**Input clutch drum for a six-speed automatic transaxle**

**Need**
- Our transaxle plant needs a clutch drum that couples the converter's turbine to the gear set of mid-size cars.
- Three oil-applied clutches: underdrive (gears 1 to 5), overdrive (4 to 6) and reverse (backing only).

**Targets**
- 300,000 a year; factory cost up to €90.
- Mass up to 7.5 kg.
- Drum body, without shafts, up to 125 mm long; everything clears a 180 mm case bore.
- Underdrive and reverse hold 650 N m at converter stall; overdrive holds 350 N m.
- 6,500 rpm, oil at 130 °C. A vented clutch stays open at any speed.
- 500,000 forward shifts and 50,000 reverse engagements, reverse without a jolt.

**Oil supply**
- Apply pressure 12.4 bar forward, 17.9 bar in reverse; converter 9 bar; lubrication 3 bar.

**Interfaces** (mm from the pump support's rear end; splines at 25°)
- Converter, in front: 11.5 pilot bore at 173 to 187; turbine spline, 22 teeth, module 0.8, at 144 to 172.
- Pump support, outside: sealing rings for a 50 bore, a 43 journal at its end, and feeds for reverse, overdrive and underdrive 55, 39 and 14 in front.
- Pump support, inside: 25 bore, with converter oil 35 and lubrication 14 in front.
- Gear set, behind: underdrive sun, 26 teeth, module 0.7, at 79 to 128; overdrive carrier, 36 teeth, module 0.7, at 79 to 95.
- Reverse hub, behind: 28 outside teeth, 113 across the tips, reaching forward into the drum.
- Speed sensor in the case, 53 in front: 60 pulses a turn.

**Design reasoning**

**What the torque asks of the clutches**

Friction in oil is low, so I count on 0.12 and use packs of discs. The reverse hub belongs to the gear set and measures 113 mm over its teeth, which fixes the inside of a reverse disc. Working inward from the 180 mm case bore, I need running clearance, a moving sleeve, a slotted drum and then the disc. That leaves a disc of 138 mm, with linings from 58 to 68.5 mm radius and an effective radius of 63.4 mm.

Underdrive oil works between radii of 28.5 and 67.5 mm: 11,760 mm² at 12.4 bar gives 14.6 kN. The return spring takes 0.95 kN, so each friction face carries 0.12 × 13.6 kN × 0.0634 m = 104 N m. Three discs would hold 622 N m, which is too little; four hold 830.

Two discs do for overdrive's 350 N m. Four would halve the slipping heat on each face, but they add 0.25 kg and miss the mass limit, so I fit two. Reverse gets three, since two would hold only 630 N m against 650.

The cost aim decides that all nine discs are identical: one core die and one lining die serve all three clutches.

**Two clutches on one piston**

The obvious layout gives each clutch its own piston. A third piston needs another web (6.5 mm), another pressure wall (8.3 mm) and its stroke (3.2 mm), 18 mm in all. The body would grow from 113.1 to 131.1 mm and miss the 125 mm limit.

Overdrive and reverse are never on together, so one outer piston serves both. Oil behind its web pulls it forward onto the overdrive pack; oil in front pushes it rearward onto the reverse pack. Its sleeve reaches back round the drum and carries a single pressure plate between the packs. A slotted disc spring, 1.5 mm thick, touches four seats and is bent by either stroke, so it brings the piston back to the middle.

Underdrive must work alongside overdrive, so it keeps its own piston inside the clutch retainer. Underdrive and overdrive share one 6.2 mm reaction plate, held between two snap rings. The rear ring takes the underdrive thrust and the front ring the overdrive thrust.

**Keeping vented clutches open**

Oil left in a spinning chamber still pushes. On the outer piston the two chambers oppose each other, and a 0.7 mm orifice in the web keeps both full. It passes about 1 L/min at 17.9 bar (0.7 × 0.385 mm² × 65 m/s).

The underdrive piston has no opposing chamber, so a drawn steel spring retainer with a rubber lip holds lubricating oil behind it. One coil spring of 6 mm wire returns it: 81,500 × 6⁴ / (8 × 68³ × 2.5) = 16.8 N/mm, and 55.5 mm of compression gives 930 N. I estimate 850 N of remaining push at 6,500 rpm, provided that lubrication stays at 3 bar.

**The shafts**

The input shaft's shank is 15.6 mm with a 6 mm oil bore. At 650 N m its shear is 16 × 650,000 × 15.6 / (π(15.6⁴ − 6⁴)) = 892 MPa. A tempered steel with a 900 MPa yield bears only about 520 in shear, so I use 42CrMo4 hardened to 55 HRC, at about 970. Steps in the shank run out in 10 mm radii. The underdrive shaft is of the same steel and sees 788 MPa in its 16.45 mm neck. Beside the cross oil holes tension peaks at about four times the shear: 4 × 395 = 1,580 MPa in the input shaft and 4 × 430 = 1,720 in the underdrive shaft, where this steel yields at about 1,680. The overdrive shaft is a 16MnCr5 tube round it.

**Drum, hub and thrust**

The input hub is a C45 forging. Its rim is the reverse cylinder and carries 60 milled sensor teeth; its boss carries the retainer on 77 spline teeth. A waist 14 mm long and 40 mm across is turned into its tail and saves 0.1 kg. At 650 N m the waist's shear is 16 × 650,000 × 40 / (π(40⁴ − 24.1⁴)) = 60 MPa, against 91 in the hub's thinnest section, the O-ring groove under the underdrive piston. Beside the waist's two oil holes the stress peaks at about four times 60, or 240 MPa, where C45 yields at 340. Reverse oil pushes hub and retainer apart over radii of 32 to 73.5 mm: 13,750 mm² × 1.79 MPa = 24.6 kN. A tapered snap ring holds that load. Its groove crosses the hub's spline teeth, so the thrust passes straight through the ring, and the taper takes up the end play.

The retainer and both pistons are die-cast A380. The mass limit speaks for aluminium: the outer piston's sleeve alone is about 83 cm³, which is 0.22 kg, against 0.65 kg in steel of the same section. Casting also serves the cost, because the retainer's eight plate slots come out to size with 0.5° of draft and need no broaching. Seal and running faces, grooves, the spline, notches and oil holes are machined. Aluminium grows faster than the steel hub, so the piston's nose has 0.15 mm a side.

**Plates, hubs and bought parts**

Separators and disc cores are blanked from C45 strip. The linings are phenolic-impregnated friction paper, bonded on in eight segments with 2 mm oil grooves between them. The three thick plates are sintered steel. The pressure plate cones at each shift, so it is 7.5 mm thick and its window corners run out in long arcs. A waved ring in front of it flattens by 0.7 mm as reverse takes up, to soften the engagement.

The driven hubs are drawn from 2 mm S355 sheet and laser-welded to their shafts. The underdrive pair is welded soft, with preheat, and hardened as one. I buy the O-rings, PTFE sealing rings, needle thrust bearings, waved ring and expander plug.

**Building it from the front**

The shaft is pressed into the hub and ringed. The outer piston, with its disc spring, goes over the boss, then the retainer and its tapered ring. Next come the underdrive piston, coil spring, spring retainer and ring. The underdrive pack follows; its front ring goes in before the last disc, then the reaction plate and rear ring. The rear bearing, the two driven hubs with their washers, the overdrive pack, the pressure plate and the reverse pack close the drum. Graded reaction plates and reverse rings set clearances of 1.2, 1.5 and 0.9 mm.

**Check against the brief**

- Volume: met in the choice of processes, which are casting, forging, blanking, drawing and sintering.
- Cost: not costed; it must be, against €90, before release. The common disc and cast slots serve it.
- Mass: met on paper. The drawn volumes give 7.6 kg, but the coil spring is drawn as a solid sleeve of 0.37 kg and its wire weighs 0.2, which leaves about 7.43 kg against 7.5. Four overdrive discs would make it 7.68 kg, and a hub without its waist 7.53.
- Room: met. The body is 113.1 mm long against 125, and the pressure plate's lugs, the widest point, sweep 164 mm against 180.
- Underdrive torque: not met yet, and to be tested. The pack holds 830 N m on paper, but the underdrive shaft must be thicker at its oil hole, and the input shaft has almost no margin at 650 N m, since I estimate 962 MPa in its blends against 970. Its shank must grow; the spline neck's 16.4 mm would give 764.
- Overdrive torque: met on paper. 16.4 kN less 1.8 kN of estimated spring force gives 445 N m on four faces against 350.
- Reverse torque: met on paper by the pack. 22.5 kN less 1.8 kN on six faces gives 945 N m against 650. The input shaft's doubt counts here too.
- Apply pressure: not met yet, and to be tested. I estimate 150 MPa at the groove in the retainer's fingers against a yield of 160, with small local peaks of about 210 at the feed holes. Those are past the yield, so the retainer needs more metal there.
- Open when vented at 6,500 rpm: to be tested. Underdrive has 80 N in hand, and without lubricating pressure it stays open only to about 5,400 rpm, so its coil spring must be stronger. The overdrive chamber reaches 1.5 mm further out than the reverse one; the 0.6 kN or so of push that this leaves has to be worked out against the disc spring.
- Oil at 130 °C: FKM seals and the nose clearance allow for it; O-ring wear on the sliding pistons is to be tested.
- Shift life: to be tested. I estimate 427 MPa in the pressure plate in reverse and 339 in overdrive; it should bear 415 for good and 519 for 100,000 shifts. At full reverse pressure it cones about 0.56 mm and loads the linings' outer edge. Each overdrive face takes twice the slipping heat that it would with four discs.
- Soft reverse: to be tested. Six faces take up half as much torque again as four at the same pressure.
- Interfaces and 60 pulses: met. The splines lie as asked, the feeds within 0.5 mm, and the 60 teeth centre 52.8 mm in front against 53.

Two smaller doubts remain for the test bench: the underdrive piston is guided over only 5 mm on the hub, and the expander plug's grip in the hardened shaft is unproven.

Please don't release the drum for production before it has had the changes and passed the tests named above.

design.py (build123d, millimetres) builds the pieces and their assembly, and ends with product, the parts list, where each made piece names the folder of its shop programs. Its other words: bodies: what moves as one, the first standing still; joins: how the copies of a body hold; joints: a tree, each at 0 in the pose drawn; loose: taken away before the rest moves; flexible: thin and springy; stops: copies that meet at the end of a range; springs: their two ends; order: each copy with the way it comes from, and how far; show: about six seconds of the product at work; stands: false if it is held, hung or bolted down; mounted: what a wall, door or bench holds; slack: loose by nature, but captive; window: a spring in windows of both bodies; hosted: borne by the machine named in part_of; part_of: the larger machine; yearly: how many are made in a year; spec: the ratings, loads, sizes and flows of such a product. Part 1 of 2:

FILE: design.py
"""Input clutch drum of a six-speed transaxle: underdrive (UD), overdrive (OD) and reverse clutches.

Each piece stands on its z axis. z runs rearward from the hub's front face; a name that ends in _R is a radius.
"""
from math import acos, asin, copysign, cos, degrees, pi, radians, sin, tan

from build123d import *


DRUM_R = 81
CLOCK = 64
FIT, PISTON_FIT, NOSE_FIT, PRESS = 0.04, 0.1, 0.15, 0.02  # a side, on the shaft; the piston's nose grows 0.1 in the steel hub when hot
EDGE = 0.5
BLEND_R, RAMP = 10, 1.5  # steps in the shanks that carry the converter's stall torque run out in this radius

# Clutch packs
DISC_R, DISC_T, CORE_T, DISC_TEETH = 69, 1.8, 0.7, 28
LINING_T, SEGMENTS, GROOVE_W = (DISC_T - CORE_T) / 2, 8, 2  # cooling oil runs out between the segments
PLATE_BORE_R, THIN_T, THICK_T = 57.5, 1.75, 2.0
UD_DISCS, OD_DISCS, REV_DISCS = 4, 2, 3
UD_PLAY, OD_PLAY, REV_PLAY = 1.2, 1.5, 0.9  # set with a graded reaction plate and reverse snap ring; one grade drawn
OD_TRAVEL, REV_TRAVEL = 3.5, 3.2  # of the outer piston without its packs: clearance, squeeze and wear
SLOTS, SLOT_W, SLOT_R, SLOT_DRAFT, LUG_W, LUG_R = 8, 13.9, 74.6, tan(radians(0.5)), 13.6, 73.9
MID_T, MID_R, FRONT_STEP, REAR_STEP, REAR_STEP_R = 6.2, 69.8, 0.8, 2, 67.5

# Pressure plate and reverse reaction plate; the packs are placed from them
PRESSURE_Z, PRESSURE_T, BACK_T, BACK_RIM = 84, 7.5, 6.4, 7.4
NOTCHES, NOTCH_W, NOTCH_Z, SCALLOP_R, SCALLOP_Z = 4, 13.5, 83.3, 3, 84.5
EAR_R, EAR_MARKS, RIM_MARKS, MARK_R, MARK_AT = 81.7, 6, 4.5, 0.8, 45
OD_Z = PRESSURE_Z - OD_PLAY - OD_DISCS * (DISC_T + THICK_T) + THICK_T
MID_Z = OD_Z - MID_T
UD_Z = MID_Z - UD_DISCS * (DISC_T + THIN_T)
REV_Z = PRESSURE_Z + PRESSURE_T + REV_PLAY
BACK_Z = REV_Z + REV_DISCS * (DISC_T + THIN_T) - THIN_T

FLANK = 25
TURBINE_SPLINE, SUN_SPLINE, CARRIER_SPLINE = (22, 0.8, 0.5, 0.1), (26, 0.7, 0, 0.1), (36, 0.7, 0, 0.1)
SHAFT_SPLINE, BOSS_SPLINE = (28, 0.8, 0, 0), (77, 0.8, 0, 0.05)


def tip(spline):
    count, module, shift, _ = spline
    return (count / 2 + 1 + shift) * module


def root(spline):
    return tip(spline) - 2.25 * spline[1]


# Input hub
FACE_R, DISH, DISH_Z, NOSE_Z = 73.5, (36, 43, 52, 60), 4, 0.5
SHOULDER_R, SHOULDER_Z, RIM_END_R, RIM_END = 77.5, 3.5, 77, 20.5
SENSOR_TEETH, SENSOR_W, SENSOR_ROOT_R, SENSOR_Z, SENSOR_END = 60, 3.2, 79, 6.5, 18
BORE_R, MOUTH = 25, 2.3  # runs on the sealing rings of the pump support, 50 across
DIMPLE_D, DIMPLE_R, DIMPLE_AT, KEY_D, KEY_AT = 6, 32, 17, 8, -116
CYLINDER_R, CYLINDER_Z, WEB_Z, PIVOT_R = 73.5, 4, 9.5, 62
ROOT_R, LAND_R, LAND_Z, LAND_END, BOSS_SPLINE_Z, COLLAR_END = 34.6, 32, 21, 33.5, 41.5, 51  # the hob runs out between land and spline
POST_R, POST_END, TAIL_R, HUB_END = 28.5, 61, 26.5, 98.5
WAIST_R, WAIST = 20, (76, 90)  # turned into the tail to save weight, behind the shaft's press seat
BORE_END, SEAT_R, SEAT_END, FLOOR_Z = 57.5, 23.5, 66, 69
PORT_D, PORT_LEAN, REV_PORT_Z, OD_PORT_Z, UD_PORT_Z, LUBE_PORT_Z = 3, 20, 13, 26.9, 52.6, 80
OD_PORT_LEAN = 5  # the drill's holder passes behind the rim
BEARING_T, FRONT_BEARING, REAR_BEARING = 4, (12.5, 21), (15, 23.5)  # AXK 2542 and 3047 between AS washers
RECESS_Z = HUB_END + EDGE - BEARING_T

CORD, GLAND_W, GLAND_DEPTH = 2, 2.8, 1.75
LAND_SEALS, POST_SEAL, NOSE_SEAL, EYE_SEAL, RETAINER_SEAL, UD_SEAL = (23, 30.8), 56.2, 12.6, 22, 36, 44.2

# Input shaft
TIP_Z, PILOT_R, SPLINE_Z, SPLINE_END, NECK_END, SHANK_R = -122, 5.75, -107, -79, -76, 7.8
TURBINE_R = 9.1  # stub teeth
NECK_R = root(TURBINE_SPLINE)
JOURNAL, JOURNAL_R = (-35.5, -18.5), 8  # a ground band for the steady rest and the run-out gauge; no bush runs on it
HEAD_Z, HEAD_R, HEAD_END, OILWAY_R = 17, 12.45, 75.5, 3  # behind FLOOR_Z the head is pressed into the hub
SHAFT_SPLINE_Z, SHAFT_END = 84, HUB_END - 1
SHAFT_SEALS, SHAFT_PORTS, SEAL_W, SEAL_R, SEAL_LIFT = (21, 42, 59), (30, 51, LUBE_PORT_Z), 2, 11.25, 0.25
PLUG_R, PLUG_Z, PLUG_L, PLUG_SPREAD = 3.5, 35, 9.5, 0.045  # expander plug 7, on a step
SOCKET_R, SOCKET_Z, STUB_R, STUB_Z = 7.5, 85, 6, 86

# Outer piston
PISTON_Z, CONE_Z, BAND_R, BAND, SLEEVE_Z, SLEEVE_END = CYLINDER_Z + OD_TRAVEL, 21.8, 79.5, (27.5, 30), 31.5, 95.5
SLEEVE_R, OD_R, CUP_R, EYE_R, PISTON_WEB, STEP_Z = 77.6, 75, 67.5, 37.5, (20, 26.5), 42
BLEED_D, BLEED_L, BLEED_BORE, BLEED_R = 0.7, 2, 2, 62  # this orifice keeps both chambers equally full, so that their centrifugal pressures cancel

# Disc spring: the piston's eye and the retainer's nose lie behind it, the piston's snap ring and the hub's pivot before it,
# so either stroke flattens it. All four seats touch its fitted cone; it is drawn free, PRELOAD deeper at its rim
SPRING_R, SPRING_EYE_R, SPRING_T, SPRING_Z, SPRING_SLOPE = 67, 35.5, 1.5, 10.5, tan(radians(7))
FINGERS, GAP_W, GAP_R, PRELOAD = 8, 12, 36, 0.7


def spring_front(r, free=False):
    return SPRING_Z + (SPRING_R - r) * SPRING_SLOPE - free * PRELOAD * (r - SPRING_EYE_R) / (SPRING_R - SPRING_EYE_R)


EYE_Z = round(spring_front(EYE_R + 1) + SPRING_T, 2)
RETAINER_Z = round(spring_front(SPRING_EYE_R) + SPRING_T, 2)
PIVOT_Z = round(spring_front(PIVOT_R), 2)

# Clutch retainer and UD piston
RETAINER_FLOOR, RETAINER_RIM_Z, HAUNCH_R, RETAINER_BOSS_R, RETAINER_BOSS_END = (PISTON_WEB[1] + REV_TRAVEL, 38), 32.4, 38.3, 36.5, 47
GALLERY_W, GALLERY_DEPTH, GALLERY_RAMP = 3, 0.6, 1
FEED_D, FEED_L, FEED_Z, FEED_LEAN = 2.2, 7, OD_PORT_Z - 0.5, 15  # drilled outward from the gallery, through the open nose
WALL_R, WALL_END, PACK_R, FINGER_R, FINGER_END = 77, 78, 70, 74.7, 113.1
UD_R, UD_SEAT, UD_HEIGHT, BALANCE_R, UD_WEB, COIL_Z = 67.5, 39, 19.05, 65, 4, 55.5
LEDGE_Z = UD_Z - UD_PLAY - 0.5  # the slots end before the released piston's face, so that the pack can follow it
COIL_R, WIRE, COILS, COIL_FREE, COIL_END = 37, 6, 2.5, 92, 92
CAP_T, CAP_R, CAP_Z, CAP_BEND, CAP_CONE = 1.8, BALANCE_R - 1.5, 45.7, 4.5, (50.5, 68)
VENTS, VENT_D, VENT_R = 4, 5, 27.2

# Windows of the plates that pass over the fingers
SPOKE_W, RIM_R, CORNER_R = SLOT_W + 0.2, FINGER_R + 0.2, 0.8
CORNERS = (DISC_R - 0.2, 2.5, 1), (RIM_R, 4, -1.6)  # of the pressure plate: radius of the edge, run along it, rise along the spoke
FLARE_R, FLARE = FINGER_R - 2, 3  # the fingers' outer edges fall away 1 in 3, clear of these corners

# Snap rings: (radius of the edge in the groove, width, thickness, z)
RING_PLAY, RING_GAP, RING_PRELOAD = 0.1, 20, 12  # gap and preload in degrees
TAPER, TAPER_W, TAKE_UP = 12, 2, 0.5  # a tapered ring goes this much deeper or less deep, and wedges its stack tight
SHAFT_RING = (11.4, 1.5, 1.2, RECESS_Z)
HUB_RING = (30.1, 3.7, 2, RETAINER_BOSS_END)  # tapered; its groove crosses the spline, so that the reverse thrust passes straight through it
CAP_RING = (25, 3, 1.5, COIL_END + CAP_T)
SPRING_RING = (CUP_R + 1.5, -4, 1.5, SPRING_Z - 1.5)
FRONT_RING = (71.4, -2, 1.5, MID_Z + FRONT_STEP - 1.5)
REAR_RING = (71.4, -2.2, 2.3, OD_Z - REAR_STEP)  # tapered
WAVE_RING = (78.6, -2.3, 2.2, PRESSURE_Z - 2.2)  # 1.5 thick, drawn flat over its waves
PRESSURE_RING = (78.4, -2.3, 1.5, PRESSURE_Z + PRESSURE_T)
BACK_RING, BACK_GROOVE = (71.1, -3, 2, BACK_Z + BACK_T), 2.4  # the groove takes grades of 1.53 to 2.32

# Driven hubs and their shafts
UD_END, SUN_SPLINE_Z, OD_END, CARRIER_SPLINE_Z = 193, 144, 160, 144
SHEET_T, SHAFT_R, BUSH_SEAT_R, TUBE_R, TUBE_STEP = 2, 10, 11.95, 14.5, 133
COLLAR_R, COLLAR_T, LIP_R, LIP_T = 25, 3.5, 26.2, 1  # a hub sits against the lip, and is welded outside the thrust faces
UD_BORE_R, JET_D, JET = 4, 2, (176, 180)  # the jet keeps up the lubricating pressure
COG_ROOT_R, COG_R, COG_FOOT, COG_TOP, COG_PLAY = 53.5, 56.5, 8.4, 6.4, 0.3
WASHER_T, THRUST_T, SHIM_T, SHIM_NOTCHES, WASHER_R = 1.5, 1, 2, 3, 22
UD_HUB_Z = RECESS_Z + BEARING_T
OD_HUB_Z = UD_HUB_Z + COLLAR_T + WASHER_T + THRUST_T
UD_BACK, OD_BACK = UD_HUB_Z + COLLAR_T, OD_HUB_Z + COLLAR_T
UD_CUP = (UD_Z + 0.5, MID_Z + 0.5, 45.5, UD_HUB_Z + LIP_T + SHEET_T)  # rim, end of the teeth, neck, back
OD_CUP = (OD_Z - 0.3, PRESSURE_Z - 0.5, 49.5, OD_BACK - LIP_T)
WINDOWS, WINDOW_D, WINDOW_R, OIL_D, OIL_ROWS, NECK_HOLES = 8, 8, 33.5, 2, (3.5, 7.5), 4
BUSH_L, HUB_BUSH_R, BUSH_END, BUSH_PRESS = 10, 21.5, TUBE_STEP - 2, 0.002  # a bush is 0.2 % larger than its seat
OD_BUSHES = (OD_HUB_Z + EDGE, BUSH_END - BUSH_L)
BUSH_PORT_D, BUSH_PORT_Z = 2, 118  # oils the OD bushes


def section(*points):
    """A half section for a revolve, from corners (r, z) or (r, z, fillet radius)."""
    with BuildSketch(Plane.XZ) as sketch:
        Polygon(*dict.fromkeys(point[:2] for point in points), align=None)
        for r, z, radius in [point for point in points if len(point) == 3]:
            fillet(sketch.vertices().sort_by_distance((r, z))[0], radius)
    return sketch.sketch


def band(r0, r1, z0, z1):
    return section((r0, z0), (r1, z0), (r1, z1), (r0, z1))


def gland(r, z, side):
    """An O-ring groove in a face of radius r: (floor, mouth, from, to). side is -1 on a shaft, 1 in a bore."""
    return r + side * GLAND_DEPTH, r - side, z - GLAND_W / 2, z + GLAND_W / 2


def seat(ring, side=1, play=RING_PLAY):
    """A snap ring's groove; its play lies on the side that carries no load."""
    r, width, t, z = ring
    return r, r + width, z - play * (side > 0), z + t + play * (side < 0)


def taper(ring, beyond=0):
    """A tapered ring's rear face, from its edge in the groove, or from beyond it."""
    r, width, t, z = ring
    return [(r + copysign(1, width) * s, z + t - (TAPER_W - s) * tan(radians(TAPER))) for s in (-beyond, TAPER_W)]


def tapered_seat(ring):
    floor, mouth = taper(ring, TAKE_UP)
    return [floor, mouth, *[(r, ring[3] - 2 * RING_PLAY) for r, _ in (mouth, floor)]]


def polar(r, angle):
    return r * cos(angle), r * sin(angle)


def spline_flanks(spline, female=False):
    """Three points on each involute flank, in order round the spline."""
    count, module, shift, backlash = spline
    base = count * module / 2 * cos(radians(FLANK))
    low, high = (root(spline) + 0.5 * module, tip(spline) + FIT) if female else (root(spline), tip(spline))
    half = (pi / 2 + 2 * shift * tan(radians(FLANK)) - (0 if female else backlash / module)) / count + tan(radians(FLANK)) - radians(FLANK)
    pressure = {r: acos(min(1, base / r)) for r in (low, (low + high) / 2, high)}
    flank = [(r, half - tan(a) + a) for r, a in pressure.items()]
    return [[polar(r, (2 * k + 1) * pi / count + side * a) for r, a in flank[::-side]] for k in range(count) for side in (-1, 1)]


def spline_face(spline, female=False):
    flanks = spline_flanks(spline, female)
    with BuildSketch() as sketch:
        with BuildLine():
            for flank, following in zip(flanks, flanks[1:] + flanks[:1]):
                ThreePointArc(*flank)
                Line(flank[-1], following[0])
        make_face()
    return sketch.sketch


def spline_gaps(spline, z0, z1):
    """What the hob takes away."""
    with BuildPart() as gaps:
        with BuildSketch(Plane.XY.offset(z0)):
            Circle(tip(spline) + 1)
            add(spline_face(spline), mode=Mode.SUBTRACT)
        extrude(amount=z1 - z0)
    return gaps.part


def drilling(r, z, lean, angle, length):
    """A plane at the mouth of an oil hole, its normal into the hole; lean tips it toward the front, and 180 more turns it round."""
    way = Vector(-cos(radians(lean)), 0, -sin(radians(lean))).rotate(Axis.Z, angle)
    return Plane(Vector(r, 0, z).rotate(Axis.Z, angle), z_dir=way), length


def oil_holes(drillings, d=PORT_D):
    with BuildPart() as holes:
        for plane, length in drillings:
            with BuildSketch(plane.offset(-d)):
                Circle(d / 2)
            extrude(amount=length + d)
    return holes.part


# Input shaft: the front drilling feeds the converter, the rear one the lubrication; a plug parts them.
SHAFT_FRONT = [(PILOT_R - 1.2, TIP_Z), (PILOT_R, TIP_Z + 1.5), (PILOT_R, SPLINE_Z - 1), (PILOT_R + 1.3, SPLINE_Z),
               (TURBINE_R, SPLINE_Z + 2), (TURBINE_R, SPLINE_END - 1), (NECK_R, SPLINE_END),
               (NECK_R, NECK_END), (SHANK_R, NECK_END + RAMP, BLEND_R), (SHANK_R, JOURNAL[0] - RAMP, BLEND_R), (JOURNAL_R, JOURNAL[0]),
               (JOURNAL_R, JOURNAL[1]), (SHANK_R, JOURNAL[1] + RAMP, BLEND_R), (SHANK_R, HEAD_Z - 6, BLEND_R), (HEAD_R, HEAD_Z)]
SHAFT_REAR = [(HEAD_R, HEAD_END - 1), (HEAD_R - 0.3, HEAD_END), (root(SHAFT_SPLINE), HEAD_END, 0.8), (root(SHAFT_SPLINE), SHAFT_SPLINE_Z),
              (tip(SHAFT_SPLINE), SHAFT_SPLINE_Z + 1.5), (tip(SHAFT_SPLINE), SHAFT_END - EDGE), (tip(SHAFT_SPLINE) - EDGE, SHAFT_END)]
SHAFT_SOCKET = [(SOCKET_R + EDGE, SHAFT_END), (SOCKET_R, SHAFT_END - EDGE), (SOCKET_R, SOCKET_Z), (PLUG_R, SOCKET_Z), (PLUG_R, PLUG_Z), (OILWAY_R, PLUG_Z)]
SHAFT_GROOVES = [(SEAL_R - SEAL_LIFT, HEAD_R, z - RING_PLAY, z + SEAL_W + RING_PLAY) for z in SHAFT_SEALS] + [seat(SHAFT_RING, -1)]
SHAFT_DRILLINGS = [drilling(HEAD_R, z, 0, 0, 2 * HEAD_R + 1) for z in SHAFT_PORTS]


def make_input_shaft():
    with BuildPart() as shaft:
        revolve(section((OILWAY_R, TIP_Z), *SHAFT_FRONT, *SHAFT_REAR, *SHAFT_SOCKET), Axis.Z)
        revolve([band(*groove) for groove in SHAFT_GROOVES], Axis.Z, mode=Mode.SUBTRACT)
        add(spline_gaps(TURBINE_SPLINE, SPLINE_Z, SPLINE_END), mode=Mode.SUBTRACT)
        add(spline_gaps(SHAFT_SPLINE, SHAFT_SPLINE_Z, SHAFT_END), mode=Mode.SUBTRACT)
        add(oil_holes(SHAFT_DRILLINGS), mode=Mode.SUBTRACT)
    return shaft.part


# Input hub: its rim is the reverse cylinder, its boss carries everything else.
SPLINE_BORE_R = root(SHAFT_SPLINE) + 0.5 * SHAFT_SPLINE[1]
HUB_BORE = [(BORE_R + MOUTH, NOSE_Z), (BORE_R, NOSE_Z + MOUTH), (BORE_R, BORE_END - 1.5), (SEAT_R, BORE_END), (SEAT_R, SEAT_END),
            (FRONT_BEARING[1] + 0.1, SEAT_END), (FRONT_BEARING[1] + 0.1, FLOOR_Z), (HEAD_R + 0.3, FLOOR_Z), (HEAD_R - PRESS, FLOOR_Z + EDGE),
            (HEAD_R - PRESS, HEAD_END), (SPLINE_BORE_R + EDGE, HEAD_END), (SPLINE_BORE_R, HEAD_END + EDGE), (SPLINE_BORE_R, RECESS_Z)]
HUB_FRONT = [(DISH[0], NOSE_Z), (DISH[1], DISH_Z, 8), (DISH[2], DISH_Z, 8), (DISH[3], 0), (FACE_R, 0), (SHOULDER_R, SHOULDER_Z),
             (SHOULDER_R, SENSOR_Z), (DRUM_R, SENSOR_Z), (DRUM_R, SENSOR_END), (SENSOR_ROOT_R, SENSOR_END), (RIM_END_R, RIM_END)]
HUB_CYLINDER = [(RIM_END_R - 1, RIM_END), (CYLINDER_R + 0.6, RIM_END - 1.5), (CYLINDER_R, RIM_END - 3), (CYLINDER_R, CYLINDER_Z), (PIVOT_R + 1.5, CYLINDER_Z, 2),
                (PIVOT_R, PIVOT_Z), (PIVOT_R - 3, PIVOT_Z), (PIVOT_R - 4.5, WEB_Z, 3), (ROOT_R, WEB_Z, 2), (ROOT_R - 0.6, LAND_Z)]
HUB_BOSS = [(LAND_R - FIT, LAND_Z), (LAND_R - FIT, LAND_END - EDGE), (LAND_R - EDGE, LAND_END), (root(BOSS_SPLINE), LAND_END), (root(BOSS_SPLINE), BOSS_SPLINE_Z),
            (tip(BOSS_SPLINE), BOSS_SPLINE_Z), (tip(BOSS_SPLINE), COLLAR_END - EDGE), (tip(BOSS_SPLINE) - EDGE, COLLAR_END), (POST_R - FIT, COLLAR_END), (POST_R - FIT, POST_END),
            (TAIL_R, POST_END + 4), (TAIL_R, WAIST[0]), (WAIST_R, WAIST[0], 2), (WAIST_R, WAIST[1], 2), (TAIL_R, WAIST[1]),
            (TAIL_R, HUB_END - 1), (TAIL_R - EDGE, HUB_END)]
HUB_RECESS = [(REAR_BEARING[1] + 0.1, HUB_END), (REAR_BEARING[1] + 0.1, RECESS_Z)]
HUB_GROOVES = [*[gland(LAND_R, z, -1) for z in LAND_SEALS], gland(POST_R, POST_SEAL, -1), seat(CAP_RING)]
HUB_DRILLINGS = [drilling(r, z, lean, angle, r - bore + 2) for angle in (0, 180) for r, z, lean, bore in
                 ((ROOT_R, REV_PORT_Z, PORT_LEAN, BORE_R), (LAND_R, OD_PORT_Z, OD_PORT_LEAN, BORE_R), (POST_R, UD_PORT_Z, PORT_LEAN, BORE_R), (WAIST_R, LUBE_PORT_Z, 0, SPLINE_BORE_R))]


def sensor_gaps():
    with BuildSketch() as gaps:
        Circle(DRUM_R + 1)
        Circle(SENSOR_ROOT_R, mode=Mode.SUBTRACT)
        with PolarLocations(DRUM_R, SENSOR_TEETH):
            Rectangle(6, SENSOR_W, mode=Mode.SUBTRACT)
    return gaps.sketch


def make_input_hub():
    with BuildPart() as hub:
        revolve(section(*HUB_BORE[::-1], *HUB_FRONT, *HUB_CYLINDER, *HUB_BOSS, *HUB_RECESS), Axis.Z)
        revolve([band(*groove) for groove in HUB_GROOVES] + [section(*tapered_seat(HUB_RING))], Axis.Z, mode=Mode.SUBTRACT)
        extrude(sensor_gaps(), SENSOR_END, mode=Mode.SUBTRACT)
        extrude(Pos(Z=HEAD_END) * spline_face(SHAFT_SPLINE, True), RECESS_Z - HEAD_END, mode=Mode.SUBTRACT)
        add(spline_gaps(BOSS_SPLINE, BOSS_SPLINE_Z, COLLAR_END), mode=Mode.SUBTRACT)
        add(oil_holes(HUB_DRILLINGS), mode=Mode.SUBTRACT)
        with Locations(Pos(Z=NOSE_Z)):
            with PolarLocations(DIMPLE_R, 1, DIMPLE_AT):  # balancing dimple
                Cone(DIMPLE_D / 2, 0, DIMPLE_D / 2 / tan(radians(70)), align=(Align.CENTER, Align.CENTER, Align.MIN), mode=Mode.SUBTRACT)
            with PolarLocations(BORE_R - 1, 1, KEY_AT):  # timing notch in the mouth
                Cylinder(KEY_D / 2, 2 * MOUTH, mode=Mode.SUBTRACT)
    return hub.part

# Outer piston: oil behind its web draws it forward (OD), oil before it drives it rearward (reverse).
PISTON_OUTSIDE = [(CYLINDER_R - 0.7, PISTON_Z), (CYLINDER_R - NOSE_FIT, PISTON_Z + 1.2), (CYLINDER_R - NOSE_FIT, CONE_Z), (BAND_R, BAND[0]),
                  (BAND_R, BAND[1]), (DRUM_R, SLEEVE_Z), (DRUM_R, SLEEVE_END - EDGE), (DRUM_R - EDGE, SLEEVE_END)]
PISTON_INSIDE = [(SLEEVE_R + 0.3, SLEEVE_END), (SLEEVE_R, SLEEVE_END - 0.3), (SLEEVE_R, STEP_Z + 2.5), (OD_R + 0.8, STEP_Z + 1.5), (OD_R, STEP_Z),
                 (OD_R, PISTON_WEB[1] + 2, 2.5), (CUP_R - 1.5, PISTON_WEB[1]), (EYE_R + 2.5, PISTON_WEB[1]), (EYE_R, PISTON_WEB[1] - 2.5), (EYE_R, EYE_Z + 1)]

PISTON_FRONT = [(EYE_R + 1, EYE_Z), (EYE_R + 3.5, EYE_Z), (EYE_R + 6.5, PISTON_WEB[0], 2), (CUP_R - 0.9, PISTON_WEB[0], 3),
                (CUP_R - 0.8, PISTON_WEB[0] - 3.3), (CUP_R, PISTON_WEB[0] - 4.1), (CUP_R, PISTON_Z)]
PISTON_GROOVES = [gland(CYLINDER_R, NOSE_SEAL, -1), seat(SPRING_RING, -1), gland(EYE_R - FIT, EYE_SEAL, 1), seat(WAVE_RING, -1), seat(PRESSURE_RING)]
BLEED_STEP = PISTON_WEB[1] - BLEED_L
BLEED = [(0, PISTON_WEB[0]), (BLEED_BORE / 2, PISTON_WEB[0]), (BLEED_BORE / 2, BLEED_STEP - 0.3 * (BLEED_BORE - BLEED_D)), (BLEED_D / 2, BLEED_STEP),
         (BLEED_D / 2, PISTON_WEB[1]), (0, PISTON_WEB[1])]


def make_outer_piston():
    with BuildPart() as piston:
        revolve(section(*PISTON_OUTSIDE, *PISTON_INSIDE, *PISTON_FRONT), Axis.Z)
        revolve([band(*groove) for groove in PISTON_GROOVES], Axis.Z, mode=Mode.SUBTRACT)
        with BuildPart(mode=Mode.PRIVATE) as notch:
            with BuildSketch(Plane.YZ.offset(FINGER_R)):
                with Locations((0, NOTCH_Z)):
                    Rectangle(NOTCH_W, SLEEVE_END - NOTCH_Z, align=(Align.CENTER, Align.MIN))
                with Locations((0, SCALLOP_Z)):  # lets a pick reach the waved ring
                    Circle(SCALLOP_R)
            extrude(amount=10)
        with PolarLocations(0, NOTCHES):
            add(notch.part, mode=Mode.SUBTRACT)
        revolve(Pos(X=BLEED_R) * section(*BLEED), Axis((BLEED_R, 0, 0), (0, 0, 1)), mode=Mode.SUBTRACT)
    return piston.part


# Clutch retainer: its slots drive all steel plates; behind the wall's end they part it into fingers.
RETAINER_BORE_R = root(BOSS_SPLINE) + 0.5 * BOSS_SPLINE[1]
RETAINER_BORE = [(ROOT_R + 0.4, RETAINER_Z), (ROOT_R + 0.4, LAND_Z), (LAND_R + 0.5, LAND_Z), (LAND_R, LAND_Z + 1), (LAND_R, BOSS_SPLINE_Z - 2),
                 (RETAINER_BORE_R, BOSS_SPLINE_Z), (RETAINER_BORE_R, RETAINER_BOSS_END)]
GALLERY = [(LAND_R + GALLERY_DEPTH * deep, OD_PORT_Z + side * (GALLERY_W / 2 + GALLERY_RAMP * (1 - deep)))  # its ramps lift the hub's O-ring past the feed holes
           for side, deep in ((-1, 0), (-1, 1), (1, 1), (1, 0))]
RETAINER_OUTSIDE = [(EYE_R - 0.6, RETAINER_Z), (EYE_R - FIT, RETAINER_Z + 1), (EYE_R - FIT, RETAINER_FLOOR[0], 3), (UD_R - 6, RETAINER_FLOOR[0]),
                    (OD_R - 2, RETAINER_RIM_Z), (OD_R - PISTON_FIT, RETAINER_RIM_Z + 1.6), (OD_R - PISTON_FIT, STEP_Z + 4), (WALL_R, STEP_Z + 6),
                    (WALL_R, WALL_END - 2), (FINGER_R, WALL_END), (FINGER_R, FINGER_END - 1.5), (FINGER_R - 1.5, FINGER_END)]
RETAINER_INSIDE = [(PACK_R + EDGE, FINGER_END), (PACK_R, FINGER_END - EDGE), (PACK_R, LEDGE_Z, 1.5), (UD_R + EDGE, LEDGE_Z), (UD_R, LEDGE_Z - EDGE),
                   (UD_R, UD_SEAT, 1.8), (UD_R - 5, UD_SEAT), (UD_R - 8, RETAINER_FLOOR[1], 5), (HAUNCH_R, RETAINER_FLOOR[1], 2.5), (RETAINER_BOSS_R, RETAINER_BOSS_END)]
RETAINER_GROOVES = [gland(OD_R, RETAINER_SEAL, -1), gland(UD_R - PISTON_FIT, UD_SEAL, 1), seat(FRONT_RING, -1), seat(BACK_RING, play=BACK_GROOVE - BACK_RING[2])]
RETAINER_DRILLINGS = [drilling(LAND_R + GALLERY_DEPTH, FEED_Z, 180 + FEED_LEAN, angle, FEED_L) for angle in range(0, 360, 90)]  # they come out clear of the eye's seal at full stroke


def slot():
    """Cast to size, with draft. Between the fingers it flares, and chamfers their outer edges."""
    def half(z):
        return SLOT_W / 2 + (z - LEDGE_Z) * SLOT_DRAFT

    with BuildPart() as cut:
        for z in (LEDGE_Z, WALL_END):
            with BuildSketch(Plane((PACK_R, 0, z))):
                RectangleRounded(2 * (SLOT_R - PACK_R + half(z)) - SLOT_W, 2 * half(z), 0.8)
        loft()
        fillet(cut.faces().sort_by(Axis.Z)[0].edges(), EDGE)
        for z in (WALL_END, FINGER_END + 1):
            with BuildSketch(Plane.XY.offset(z)):
                knee = FLARE_R - (z - WALL_END) * SLOT_DRAFT
                side = [(UD_R, half(z)), (knee, half(z)), (WALL_R + 1, half(z) + FLARE * (WALL_R + 1 - knee))]
                Polygon(*[(x, -y) for x, y in side], *side[::-1], align=None)
        loft()
    return cut.part


def lugged(r, lug_r, lug_w, corner=0):
    with BuildSketch() as sketch:
        with PolarLocations(0, SLOTS // 2, angular_range=180):
            Rectangle(2 * lug_r, lug_w)
        Circle(lug_r, mode=Mode.INTERSECT)
        Circle(r)
        if corner:
            fillet([v for v in sketch.vertices() if min(abs(v.X), abs(v.Y)) > 1], corner)
    return sketch.sketch


def make_retainer():
    with BuildPart() as retainer:
        revolve(section(*RETAINER_BORE[::-1], *RETAINER_OUTSIDE, *RETAINER_INSIDE), Axis.Z)
        revolve([band(*groove) for groove in RETAINER_GROOVES] + [section(*GALLERY), section(*tapered_seat(REAR_RING))], Axis.Z, mode=Mode.SUBTRACT)
        add(PolarLocations(0, SLOTS) * slot(), mode=Mode.SUBTRACT)
        extrude(Pos(Z=LAND_END) * spline_face(BOSS_SPLINE, True), RETAINER_BOSS_END - LAND_END, mode=Mode.SUBTRACT)
        add(oil_holes(RETAINER_DRILLINGS, FEED_D), mode=Mode.SUBTRACT)
    return retainer.part


# UD piston
UD_FRONT = [(POST_R, UD_SEAT + UD_HEIGHT), (POST_R, COIL_Z - UD_WEB + 1.5), (POST_R + 2, COIL_Z - UD_WEB), (COIL_R + 1, COIL_Z - UD_WEB, 1.5),
            (COIL_R + 6.5, UD_SEAT), (UD_R - PISTON_FIT, UD_SEAT, 2)]
UD_REAR = [(UD_R - PISTON_FIT, UD_Z - UD_PLAY), (BALANCE_R + 0.3, UD_Z - UD_PLAY), (BALANCE_R, UD_Z - UD_PLAY - EDGE), (BALANCE_R, UD_SEAT + UD_WEB + EDGE),
           (BALANCE_R - 1, UD_SEAT + UD_WEB), (COIL_R + 11.5, UD_SEAT + UD_WEB, 9), (COIL_R + 4.5, COIL_Z, 2), (COIL_R - WIRE - 0.3, COIL_Z, 0.3),
           (COIL_R - WIRE - 0.6, UD_SEAT + UD_HEIGHT)]


def make_ud_piston():
    with BuildPart() as piston:
        revolve(section(*UD_FRONT, *UD_REAR), Axis.Z)
    return piston.part


def disc_spring_outline(r=SPRING_R):
    with BuildSketch() as outline:
        Circle(r)
        Circle(SPRING_EYE_R, mode=Mode.SUBTRACT)
        with PolarLocations(GAP_R / 2, FINGERS):
            SlotCenterToCenter(GAP_R, GAP_W, mode=Mode.SUBTRACT)
    return outline.sketch


def make_disc_spring():
    with BuildPart() as spring:
        front = [(r, spring_front(r, free=True)) for r in (SPRING_EYE_R - 1, SPRING_R + 1)]
        revolve(section(*front, *[(r, z + SPRING_T) for r, z in front[::-1]]), Axis.Z)
        extrude(disc_spring_outline(), RIM_END, mode=Mode.INTERSECT)
    return spring.part


# Spring retainer: with its lip it holds lubricating oil behind the UD piston, against centrifugal pressure.
# The oil fills it inward to the notches in its bore, and spills over them to the discs.
CAP_LINE = [(CAP_R, CAP_Z + CAP_T / 2), (CAP_CONE[0], CAP_Z + CAP_T / 2), (COIL_R + CAP_BEND, CAP_CONE[1]),
            (COIL_R + CAP_BEND, COIL_END + CAP_T / 2), (TAIL_R + 0.1, COIL_END + CAP_T / 2)]


def make_spring_retainer():
    with BuildPart() as cap:
        with BuildSketch(Plane.XZ):
            with BuildLine():
                FilletPolyline(*CAP_LINE, radius=CAP_BEND)
            trace(line_width=CAP_T)
        revolve(axis=Axis.Z)
        with Locations(Pos(Z=COIL_END + CAP_T)):
            with PolarLocations(VENT_R, VENTS):
                Hole(VENT_D / 2, CAP_T)
    return cap.part


def make_balance_lip():
    """Vulcanised to the flange's edge, and flush with its back, clear of the first separator."""
    front, back = CAP_Z, CAP_Z + CAP_T
    with BuildPart() as lip:
        revolve(section((CAP_R, front), (BALANCE_R + 0.2, front), (BALANCE_R + 0.2, front + 0.6), (CAP_R + 1, back), (CAP_R, back)), Axis.Z)
    return lip.part


def make_ring(r0, r1, height):
    with BuildPart() as ring:
        revolve(band(r0, r1, 0, height), Axis.Z)
    return ring.part


def make_bush(r0, seat_r, length):
    """The bore closes to r0 as it is pressed in. Each lead-in ends in a flat, for the punch."""
    press = round(BUSH_PRESS * seat_r, 3)
    lead = [(seat_r - 0.5, 0), (seat_r - 0.2, EDGE), (seat_r + press, EDGE)]
    with BuildPart() as bush:
        revolve(section((r0 + press, 0), *lead, *[(r, length - z) for r, z in lead[::-1]], (r0 + press, length)), Axis.Z)
    return bush.part


def make_rear_washer():
    """Selected by thickness to set the transaxle's end play."""
    with BuildPart() as washer:
        with BuildSketch():
            Circle(WASHER_R)
            Circle(TUBE_R + 0.6, mode=Mode.SUBTRACT)
            with PolarLocations(WASHER_R, SHIM_NOTCHES):
                SlotOverall(7, 5, mode=Mode.SUBTRACT)
        extrude(amount=SHIM_T)
    return washer.part


def make_sealing_ring():
    with BuildPart() as ring:
        revolve(band(SEAL_R, HEAD_R + 0.05, 0, SEAL_W), Axis.Z)
        with Locations((SEAL_R, 0, SEAL_W / 2)):  # scarf joint
            Box(4, 0.3, 4 * SEAL_W, rotation=(45, 0, 0), mode=Mode.SUBTRACT)
    return ring.part


def make_snap_ring(ring, tapered=False):
    """Its gap lies at a finger of the retainer."""
    r, width, t, z = ring
    rear = taper(ring) if tapered else [(r, z + t)]
    with BuildPart() as snap:
        revolve(Pos(Z=-z) * section((r, z), *rear, (r + width, z + t), (r + width, z)).rotate(Axis.Z, 180 / SLOTS + RING_GAP / 2), Axis.Z, 360 - RING_GAP)
    return snap.part


def make_plug():
    """As set, with its sleeve spread into the bore."""
    with BuildPart() as plug:
        Cylinder(PLUG_R + PLUG_SPREAD, PLUG_L, align=(Align.CENTER, Align.CENTER, Align.MIN))
    return plug.part


def make_oring(bore):
    with BuildPart() as ring:
        Torus((bore + CORD) / 2, CORD / 2)
    return ring.part


def cogs(grow=0):
    """The driven hubs' teeth, grown or shrunk all round."""
    slope = (COG_FOOT - COG_TOP) / 2 / (COG_R - COG_ROOT_R)
    side = [(r, COG_TOP / 2 + (COG_R - r) * slope + grow * (1 + slope**2) ** 0.5) for r in (COG_ROOT_R + grow - 1, COG_R + grow)]
    with BuildSketch() as outline:
        Circle(COG_ROOT_R + grow)
        with PolarLocations(0, DISC_TEETH):
            Polygon(*[(r, -w) for r, w in side], *side[::-1], align=None)
        fillet([v for v in outline.vertices() if Vector(v).length > COG_R + grow], SHEET_T + 0.5 + grow)
        fillet([v for v in outline.vertices() if Vector(v).length < COG_ROOT_R + grow + 0.01], 0.7 - grow)
    return outline.sketch


def make_disc_core():
    with BuildPart() as core:
        with BuildSketch():
            Circle(DISC_R)
            add(cogs(COG_PLAY), mode=Mode.SUBTRACT)
        extrude(amount=CORE_T)
    return core.part


def make_lining():
    """One segment."""
    with BuildPart() as lining:
        with BuildSketch() as segments:
            Circle(DISC_R - EDGE)
            Circle(PLATE_BORE_R + EDGE, mode=Mode.SUBTRACT)
            with PolarLocations(DISC_R, SEGMENTS, 180 / SEGMENTS):
                Rectangle(DISC_R, GROOVE_W, mode=Mode.SUBTRACT)
            fillet(segments.vertices(), 1)
        extrude(segments.faces().sort_by(Axis.X)[-1], LINING_T)
    return lining.part


def make_separator(t):
    with BuildPart() as separator:
        with BuildSketch():
            add(lugged(DISC_R, LUG_R, LUG_W, 1))
            Circle(PLATE_BORE_R, mode=Mode.SUBTRACT)
        extrude(amount=t)
    return separator.part


def make_mid_plate():
    """UD/OD reaction plate: the snap rings lie on its lugs and all round its rim, in a step on each face. The rear step clears its ring as that is squeezed in."""
    with BuildPart() as plate:
        extrude(Pos(Z=FRONT_STEP) * lugged(MID_R, LUG_R, LUG_W, 0.5), MID_T - FRONT_STEP - REAR_STEP)
        revolve(section((0, 0), (DISC_R - EDGE, 0), (DISC_R - 0.3, FRONT_STEP), (REAR_STEP_R, FRONT_STEP), (REAR_STEP_R, MID_T), (0, MID_T)), Axis.Z)
        Hole(PLATE_BORE_R)
    return plate.part


def pressure_windows():
    """The plate cones at every shift, so each corner runs out along ring or rim in a long arc."""
    with BuildSketch() as window:
        with BuildLine():
            flank = []
            for r, run, rise in CORNERS:
                angle = asin((SPOKE_W / 2 + run) / r)
                corner = Vector((r - SPOKE_W / 2 * sin(angle)) / cos(angle), SPOKE_W / 2)
                flank.append(corner + (rise, 0))
                TangentArc(polar(r, angle), flank[-1], tangent=corner - polar(r, angle))
                CenterArc((0, 0), r, degrees(angle), 180 / SLOTS - degrees(angle))
            fillet(Line(*flank).vertices(), CORNER_R)
            mirror(about=Plane.XZ.rotated((0, 0, 180 / SLOTS)))
        make_face()
    return PolarLocations(0, SLOTS) * window.sketch


def back_windows():
    with BuildSketch() as windows:
        Circle(RIM_R)
        add(lugged(PACK_R - 0.3, SLEEVE_R, SPOKE_W), mode=Mode.SUBTRACT)
        fillet([v for v in windows.vertices() if Vector(v).length > FINGER_R], 1.5)
        fillet([v for v in windows.vertices() if Vector(v).length < PACK_R], 0.5)
    return windows.sketch


def slotted(windows):
    """A plate that slides in the outer piston, with windows that the retainer's fingers pass through."""
    with BuildSketch() as plate:
        Circle(SLEEVE_R - 0.15)
        Circle(PLATE_BORE_R, mode=Mode.SUBTRACT)
        add(windows, mode=Mode.SUBTRACT)
    return plate.sketch


def make_pressure_plate():
    with BuildPart() as plate:
        with BuildSketch():
            add(slotted(pressure_windows()))
            with PolarLocations((EAR_R + SLOT_R) / 2, NOTCHES):
                Rectangle(EAR_R - SLOT_R, NOTCH_W - 0.5)
            with PolarLocations(EAR_R, NOTCHES):
                with GridLocations(0, EAR_MARKS, 1, 2):
                    Circle(MARK_R, mode=Mode.SUBTRACT)
        extrude(amount=PRESSURE_T)
    return plate.part


def make_back_plate():
    """Reverse reaction plate; two grooves in its rim mark its grade."""
    with BuildPart() as plate:
        with BuildSketch():
            add(slotted(back_windows()))
            with PolarLocations(SLEEVE_R, 1, MARK_AT):
                with GridLocations(0, RIM_MARKS, 1, 2):
                    Circle(MARK_R, mode=Mode.SUBTRACT)
        extrude(amount=BACK_RIM)
        revolve(section((0, BACK_RIM), (0, BACK_T), (FINGER_R + 0.4, BACK_T), (FINGER_R + 0.6, BACK_RIM)), Axis.Z, mode=Mode.SUBTRACT)
    return plate.part


def cup_body(cup, shrink):
    """The solid inside a driven hub's outer face (shrink 0) or inner face (shrink SHEET_T)."""
    rim, teeth_end, neck, back = cup
    lean = radians(30)
    step = [(COG_R + 1, teeth_end - tan(lean)), (neck - shrink, teeth_end + (COG_R - neck + shrink) * tan(lean))]
    tooth, knee = [(r, z - shrink / cos(lean)) for r, z in step]
    with BuildPart() as body:
        revolve(section((0, rim), (COG_R + 1, rim), tooth, (*knee, SHEET_T + shrink), (neck - shrink, back - shrink, 3 * SHEET_T - shrink), (0, back - shrink)), Axis.Z)
        extrude(cogs(-shrink), back, mode=Mode.INTERSECT)
    return body.part


def cup_drillings(cup):
    """Spinning oil lies in the hollow teeth, and leaves by a hole in the tip of each. The neck's holes pass some on to the next pack."""
    rim, teeth_end, neck, back = cup
    rows = [row for row in OIL_ROWS if rim + row + OIL_D < teeth_end]  # the short OD hub has room for one
    return ([drilling(COG_R, rim + rows[k % len(rows)], 0, 360 * k / DISC_TEETH, 4) for k in range(DISC_TEETH)]
            + [drilling(neck, back - 10, 0, 360 * k / NECK_HOLES, 4) for k in range(NECK_HOLES)])


def make_driven_hub(cup):
    with BuildPart() as hub:
        add(cup_body(cup, 0))
        add(cup_body(cup, SHEET_T), mode=Mode.SUBTRACT)
        with Locations(Pos(Z=cup[3])):
            Hole(COLLAR_R, SHEET_T)
            with PolarLocations(WINDOW_R, WINDOWS):
                Hole(WINDOW_D / 2, SHEET_T)
        add(oil_holes(cup_drillings(cup), OIL_D), mode=Mode.SUBTRACT)
    return hub.part


UD_STUB = [(STUB_R - FIT - EDGE, STUB_Z), (STUB_R - FIT, STUB_Z + EDGE), (STUB_R - FIT, UD_HUB_Z - 2), (STUB_R + 1, UD_HUB_Z - 1),
           (REAR_BEARING[0] - 0.1, UD_HUB_Z - 1), (REAR_BEARING[0] - 0.1, UD_HUB_Z), (LIP_R, UD_HUB_Z)]  # its step centres the bearing's rear race
UD_SHAFT = [(LIP_R, UD_HUB_Z + LIP_T), (COLLAR_R, UD_HUB_Z + LIP_T), (COLLAR_R, UD_BACK - EDGE), (COLLAR_R - EDGE, UD_BACK), (SHAFT_R + 1, UD_BACK),
            (SHAFT_R - FIT, UD_BACK + 1), (SHAFT_R - FIT, TUBE_STEP - 1), (root(SUN_SPLINE), TUBE_STEP + 3, BLEND_R),
            (root(SUN_SPLINE), SUN_SPLINE_Z), (tip(SUN_SPLINE), SUN_SPLINE_Z + 3.5), (tip(SUN_SPLINE), UD_END - 1.2), (tip(SUN_SPLINE) - 1.2, UD_END)]

UD_CONE = (UD_BORE_R - JET_D / 2) / tan(radians(70))

UD_OILWAY = [(UD_BORE_R, UD_END), (UD_BORE_R, JET[1] + UD_CONE), (JET_D / 2, JET[1]), (JET_D / 2, JET[0]), (UD_BORE_R, JET[0] - UD_CONE), (UD_BORE_R, STUB_Z)]
UD_DRILLINGS = [drilling(SHAFT_R, BUSH_PORT_Z, 0, 0, SHAFT_R - UD_BORE_R + 1)]


def make_ud_shaft():
    with BuildPart() as shaft:
        revolve(section(*UD_STUB, *UD_SHAFT, *UD_OILWAY), Axis.Z)
        add(spline_gaps(SUN_SPLINE, SUN_SPLINE_Z, UD_END), mode=Mode.SUBTRACT)
        add(oil_holes(UD_DRILLINGS, BUSH_PORT_D), mode=Mode.SUBTRACT)
    return shaft.part


OD_COLLAR = [(COLLAR_R - EDGE, OD_HUB_Z), (COLLAR_R, OD_HUB_Z + EDGE), (COLLAR_R, OD_BACK - LIP_T), (LIP_R, OD_BACK - LIP_T)]
OD_SHAFT = [(LIP_R, OD_BACK), (TUBE_R + 0.5, OD_BACK), (TUBE_R, OD_BACK + 0.5), (TUBE_R, TUBE_STEP),
            (root(CARRIER_SPLINE), TUBE_STEP + 5.5), (root(CARRIER_SPLINE), CARRIER_SPLINE_Z), (tip(CARRIER_SPLINE), CARRIER_SPLINE_Z + 3.5),
            (tip(CARRIER_SPLINE), OD_END - 1.7), (root(CARRIER_SPLINE), OD_END)]
OD_BORE = [(SHAFT_R, OD_END), (SHAFT_R, TUBE_STEP + 1), (SHAFT_R + 0.7, BUSH_END), (BUSH_SEAT_R, BUSH_END), (BUSH_SEAT_R, OD_HUB_Z + EDGE), (BUSH_SEAT_R + EDGE, OD_HUB_Z)]


def make_od_shaft():
    with BuildPart() as shaft:
        revolve(section(*OD_COLLAR, *OD_SHAFT, *OD_BORE), Axis.Z)
        add(spline_gaps(CARRIER_SPLINE, CARRIER_SPLINE_Z, OD_END), mode=Mode.SUBTRACT)
    return shaft.part


HUB_BUSH = (HUB_BUSH_R, SEAT_R, SEAT_END - BORE_END)
PILOT_BUSH = (STUB_R, SOCKET_R, BUSH_L)
OD_BUSH = (SHAFT_R, BUSH_SEAT_R, BUSH_L)
WASHER = (SHAFT_R + 1.2, WASHER_R, WASHER_T)  # floats, without tabs
THRUST_PLATE = (SHAFT_R + 0.2, WASHER_R, THRUST_T)  # floats, without tabs

UD_STACK = [UD_Z + k * (THIN_T + DISC_T) for k in range(UD_DISCS)]
OD_STACK = [OD_Z + k * (DISC_T + THICK_T) for k in range(OD_DISCS)]
REV_STACK = [REV_Z + k * (DISC_T + THIN_T) for k in range(REV_DISCS)]
DISCS = [z + THIN_T for z in UD_STACK] + OD_STACK + REV_STACK
FRAME = Pos(0, 0, DRUM_R) * Rot(CLOCK, 0, 0) * Rot(0, -90, 0)


def at(z=0):
    return FRAME * Pos(Z=z)


if __name__ == "__main__":
    core, lining, thin, thick = make_disc_core(), make_lining(), make_separator(THIN_T), make_separator(THICK_T)
    land_seal, shaft_seal, od_bush = make_oring(2 * (LAND_R - GLAND_DEPTH)), make_sealing_ring(), make_bush(*OD_BUSH)
    assembly = Compound(children=[
        at() * make_input_hub(),  # Input hub
        at() * make_input_shaft(),  # Input shaft
        at() * make_outer_piston(),  # Outer piston
        at() * make_retainer(),  # Clutch retainer
        at() * make_ud_piston(),  # UD piston
        at() * make_disc_spring(),  # Disc spring
        at(COIL_Z) * make_ring(COIL_R - WIRE, COIL_R, COIL_END - COIL_Z),  # Coil spring
        at() * make_spring_retainer(),  # Spring retainer
        at() * make_balance_lip(),  # Balance lip
        *[at(z + LINING_T) * core for z in DISCS],  # Disc core
        *[at(z + side) * turn * lining for z in DISCS for side in (0, LINING_T + CORE_T) for turn in PolarLocations(0, SEGMENTS)],  # Lining
        *[at(z) * thin for z in UD_STACK + [rev + DISC_T for rev in REV_STACK[:-1]]],  # Separator
        *[at(z + DISC_T) * thick for z in OD_STACK[:-1]],  # OD separator
        at(MID_Z) * make_mid_plate(),  # Reaction plate
        at(PRESSURE_Z) * make_pressure_plate(),  # Pressure plate
        at(BACK_Z) * make_back_plate(),  # Reverse plate
        at() * make_driven_hub(UD_CUP),  # UD hub
        at() * make_ud_shaft(),  # UD shaft
        at() * make_driven_hub(OD_CUP),  # OD hub
        at() * make_od_shaft(),  # OD shaft
        at(BORE_END) * make_bush(*HUB_BUSH),  # Hub bush
        at(SOCKET_Z) * make_bush(*PILOT_BUSH),  # Pilot bush
        *[at(z) * od_bush for z in OD_BUSHES],  # OD bush
        at(UD_BACK) * make_ring(*WASHER),  # Thrust washer
        at(OD_HUB_Z - THRUST_T) * make_ring(*THRUST_PLATE),  # Thrust plate
        at(OD_BACK) * make_rear_washer(),  # Rear washer
        at(FLOOR_Z - BEARING_T) * make_ring(*FRONT_BEARING, 1),  # Pump race
        at(FLOOR_Z - BEARING_T + 1) * make_ring(*FRONT_BEARING, BEARING_T - 1),  # Front bearing
        at(RECESS_Z) * make_ring(*REAR_BEARING, BEARING_T),  # Rear bearing
        at(SHAFT_RING[3]) * make_snap_ring(SHAFT_RING),  # Shaft snap ring
        at(HUB_RING[3]) * make_snap_ring(HUB_RING, tapered=True),  # Hub snap ring
        at(CAP_RING[3]) * make_snap_ring(CAP_RING),  # Coil snap ring
        at(SPRING_RING[3]) * make_snap_ring(SPRING_RING),  # Nose snap ring
        at(FRONT_RING[3]) * make_snap_ring(FRONT_RING),  # Front snap ring
        at(REAR_RING[3]) * make_snap_ring(REAR_RING, tapered=True),  # Rear snap ring
        at(WAVE_RING[3]) * make_snap_ring(WAVE_RING),  # Waved snap ring
        at(PRESSURE_RING[3]) * make_snap_ring(PRESSURE_RING),  # Pressure snap ring
        at(BACK_RING[3]) * make_snap_ring(BACK_RING),  # Reverse snap ring
        *[at(z) * land_seal for z in LAND_SEALS],  # Hub O-ring
        at(NOSE_SEAL) * make_oring(2 * (CYLINDER_R - GLAND_DEPTH)),  # Reverse O-ring
        at(RETAINER_SEAL) * make_oring(2 * (OD_R - GLAND_DEPTH)),  # OD O-ring
        at(EYE_SEAL) * make_oring(2 * (EYE_R - FIT + GLAND_DEPTH - CORD)),  # Eye O-ring
        at(POST_SEAL) * make_oring(2 * (POST_R - GLAND_DEPTH)),  # Post O-ring
        at(UD_SEAL) * make_oring(2 * (UD_R - PISTON_FIT + GLAND_DEPTH - CORD)),  # UD O-ring
        *[at(z) * shaft_seal for z in SHAFT_SEALS],  # Sealing ring
        at(PLUG_Z) * make_plug(),  # Expander plug
    ])


def point(z, r=0, angle=0):
    return list((at(z) * Rot(Z=angle) * Pos(X=r)).position)


def made(name, material, finish):
    return {name: {"folder": name.lower().replace(" ", "_"), "material": material, "finish": finish}}


def put(way, *copies):
    return [{"put": [copy], "from": way, "travel": 230} for copy in copies]


def facing(k):
    """The segments on the k-th friction face."""
    return [f"Lining-{(k - 1) * SEGMENTS + n + 1}" for n in range(SEGMENTS)]


def disc(k):
    return [f"Disc core-{k}", *facing(2 * k - 1), *facing(2 * k)]


FRONT, REAR = [1, 0, 0], [-1, 0, 0]
RINGS = {"Shaft": "Input shaft", "Hub": "Input hub", "Coil": "Input hub", "Nose": "Outer piston", "Front": "Clutch retainer", "Rear": "Clutch retainer",
         "Pressure": "Outer piston", "Reverse": "Clutch retainer"}
AXIS = {"at": point(0), "axis": REAR}

product = {
    "name": "Input clutch drum",
    "yearly": 300000,
    "part_of": "automatic transaxle",
    "stands": False,
    "mounted": ["Pump race-1"],  # it lies on the pump support, which also carries the hub bush
    "pieces": {
        **made("Input hub", "steel C45", "steel"),
        **made("Input shaft", "alloy steel 42CrMo4", "steel"),
        **made("Outer piston", "aluminium A380", "aluminium"),
        **made("Clutch retainer", "aluminium A380", "aluminium"),
        **made("UD piston", "aluminium A380", "aluminium"),
        **made("Disc spring", "spring steel", "steel"),
        **made("Coil spring", "spring steel", "steel"),
        **made("Spring retainer", "structural steel S355", "steel"),
        **made("Balance lip", "rubber FKM", "black rubber"),
        **made("Disc core", "steel C45", "steel"),
        **made("Lining", "card", "card"),  # phenolic-impregnated wet friction paper, bonded to the core under heat and pressure
        **made("Separator", "steel C45", "steel"),
        **made("OD separator", "steel C45", "steel"),
        **made("Reaction plate", "sintered steel", "steel"),
        **made("Pressure plate", "sintered steel", "steel"),
        **made("Reverse plate", "sintered steel", "steel"),
        **made("UD hub", "structural steel S355", "steel"),
        **made("OD hub", "structural steel S355", "steel"),
        **made("UD shaft", "alloy steel 42CrMo4", "steel"),
        **made("OD shaft", "case-hardening steel 16MnCr5", "steel"),
        **made("Hub bush", "sintered bronze", "bronze"),
        **made("Pilot bush", "sintered bronze", "bronze"),
        **made("OD bush", "sintered bronze", "bronze"),
        **made("Thrust washer", "phosphor bronze", "bronze"),
        **made("Rear washer", "phosphor bronze", "bronze"),
        **made("Thrust plate", "spring steel", "steel"),
        **{name: {**entry, "flexible": True} for ring in RINGS for name, entry in made(f"{ring} snap ring", "spring steel", "steel").items()},
        "Waved snap ring": {"bought": "wave retaining ring 157.2 x 2.3 x 1.5", "material": "spring steel", "finish": "steel", "flexible": True},
        "Pump race": {"bought": "needle thrust bearing AXK 2542 with AS washers", "finish": "steel"},
        "Front bearing": {"bought": "needle thrust bearing AXK 2542 with AS washers", "finish": "steel"},
        "Rear bearing": {"bought": "needle thrust bearing AXK 3047 with AS washers", "finish": "steel"},
        "Hub O-ring": {"bought": "ORING 60x2", "material": "rubber FKM"},
        "Reverse O-ring": {"bought": "ORING 143x2", "material": "rubber FKM"},
        "OD O-ring": {"bought": "ORING 146x2", "material": "rubber FKM"},
        "Eye O-ring": {"bought": "ORING 74x2", "material": "rubber FKM"},
        "Post O-ring": {"bought": "ORING 53x2", "material": "rubber FKM"},
        "UD O-ring": {"bought": "ORING 134x2", "material": "rubber FKM"},
        "Sealing ring": {"bought": "scarf-cut PTFE sealing ring 25 x 22.5 x 2", "material": "PTFE", "finish": "white plastic", "flexible": True},
        "Expander plug": {"bought": "sealing expander plug 7 x 9.5, ball and sleeve", "finish": "steel"},
    },
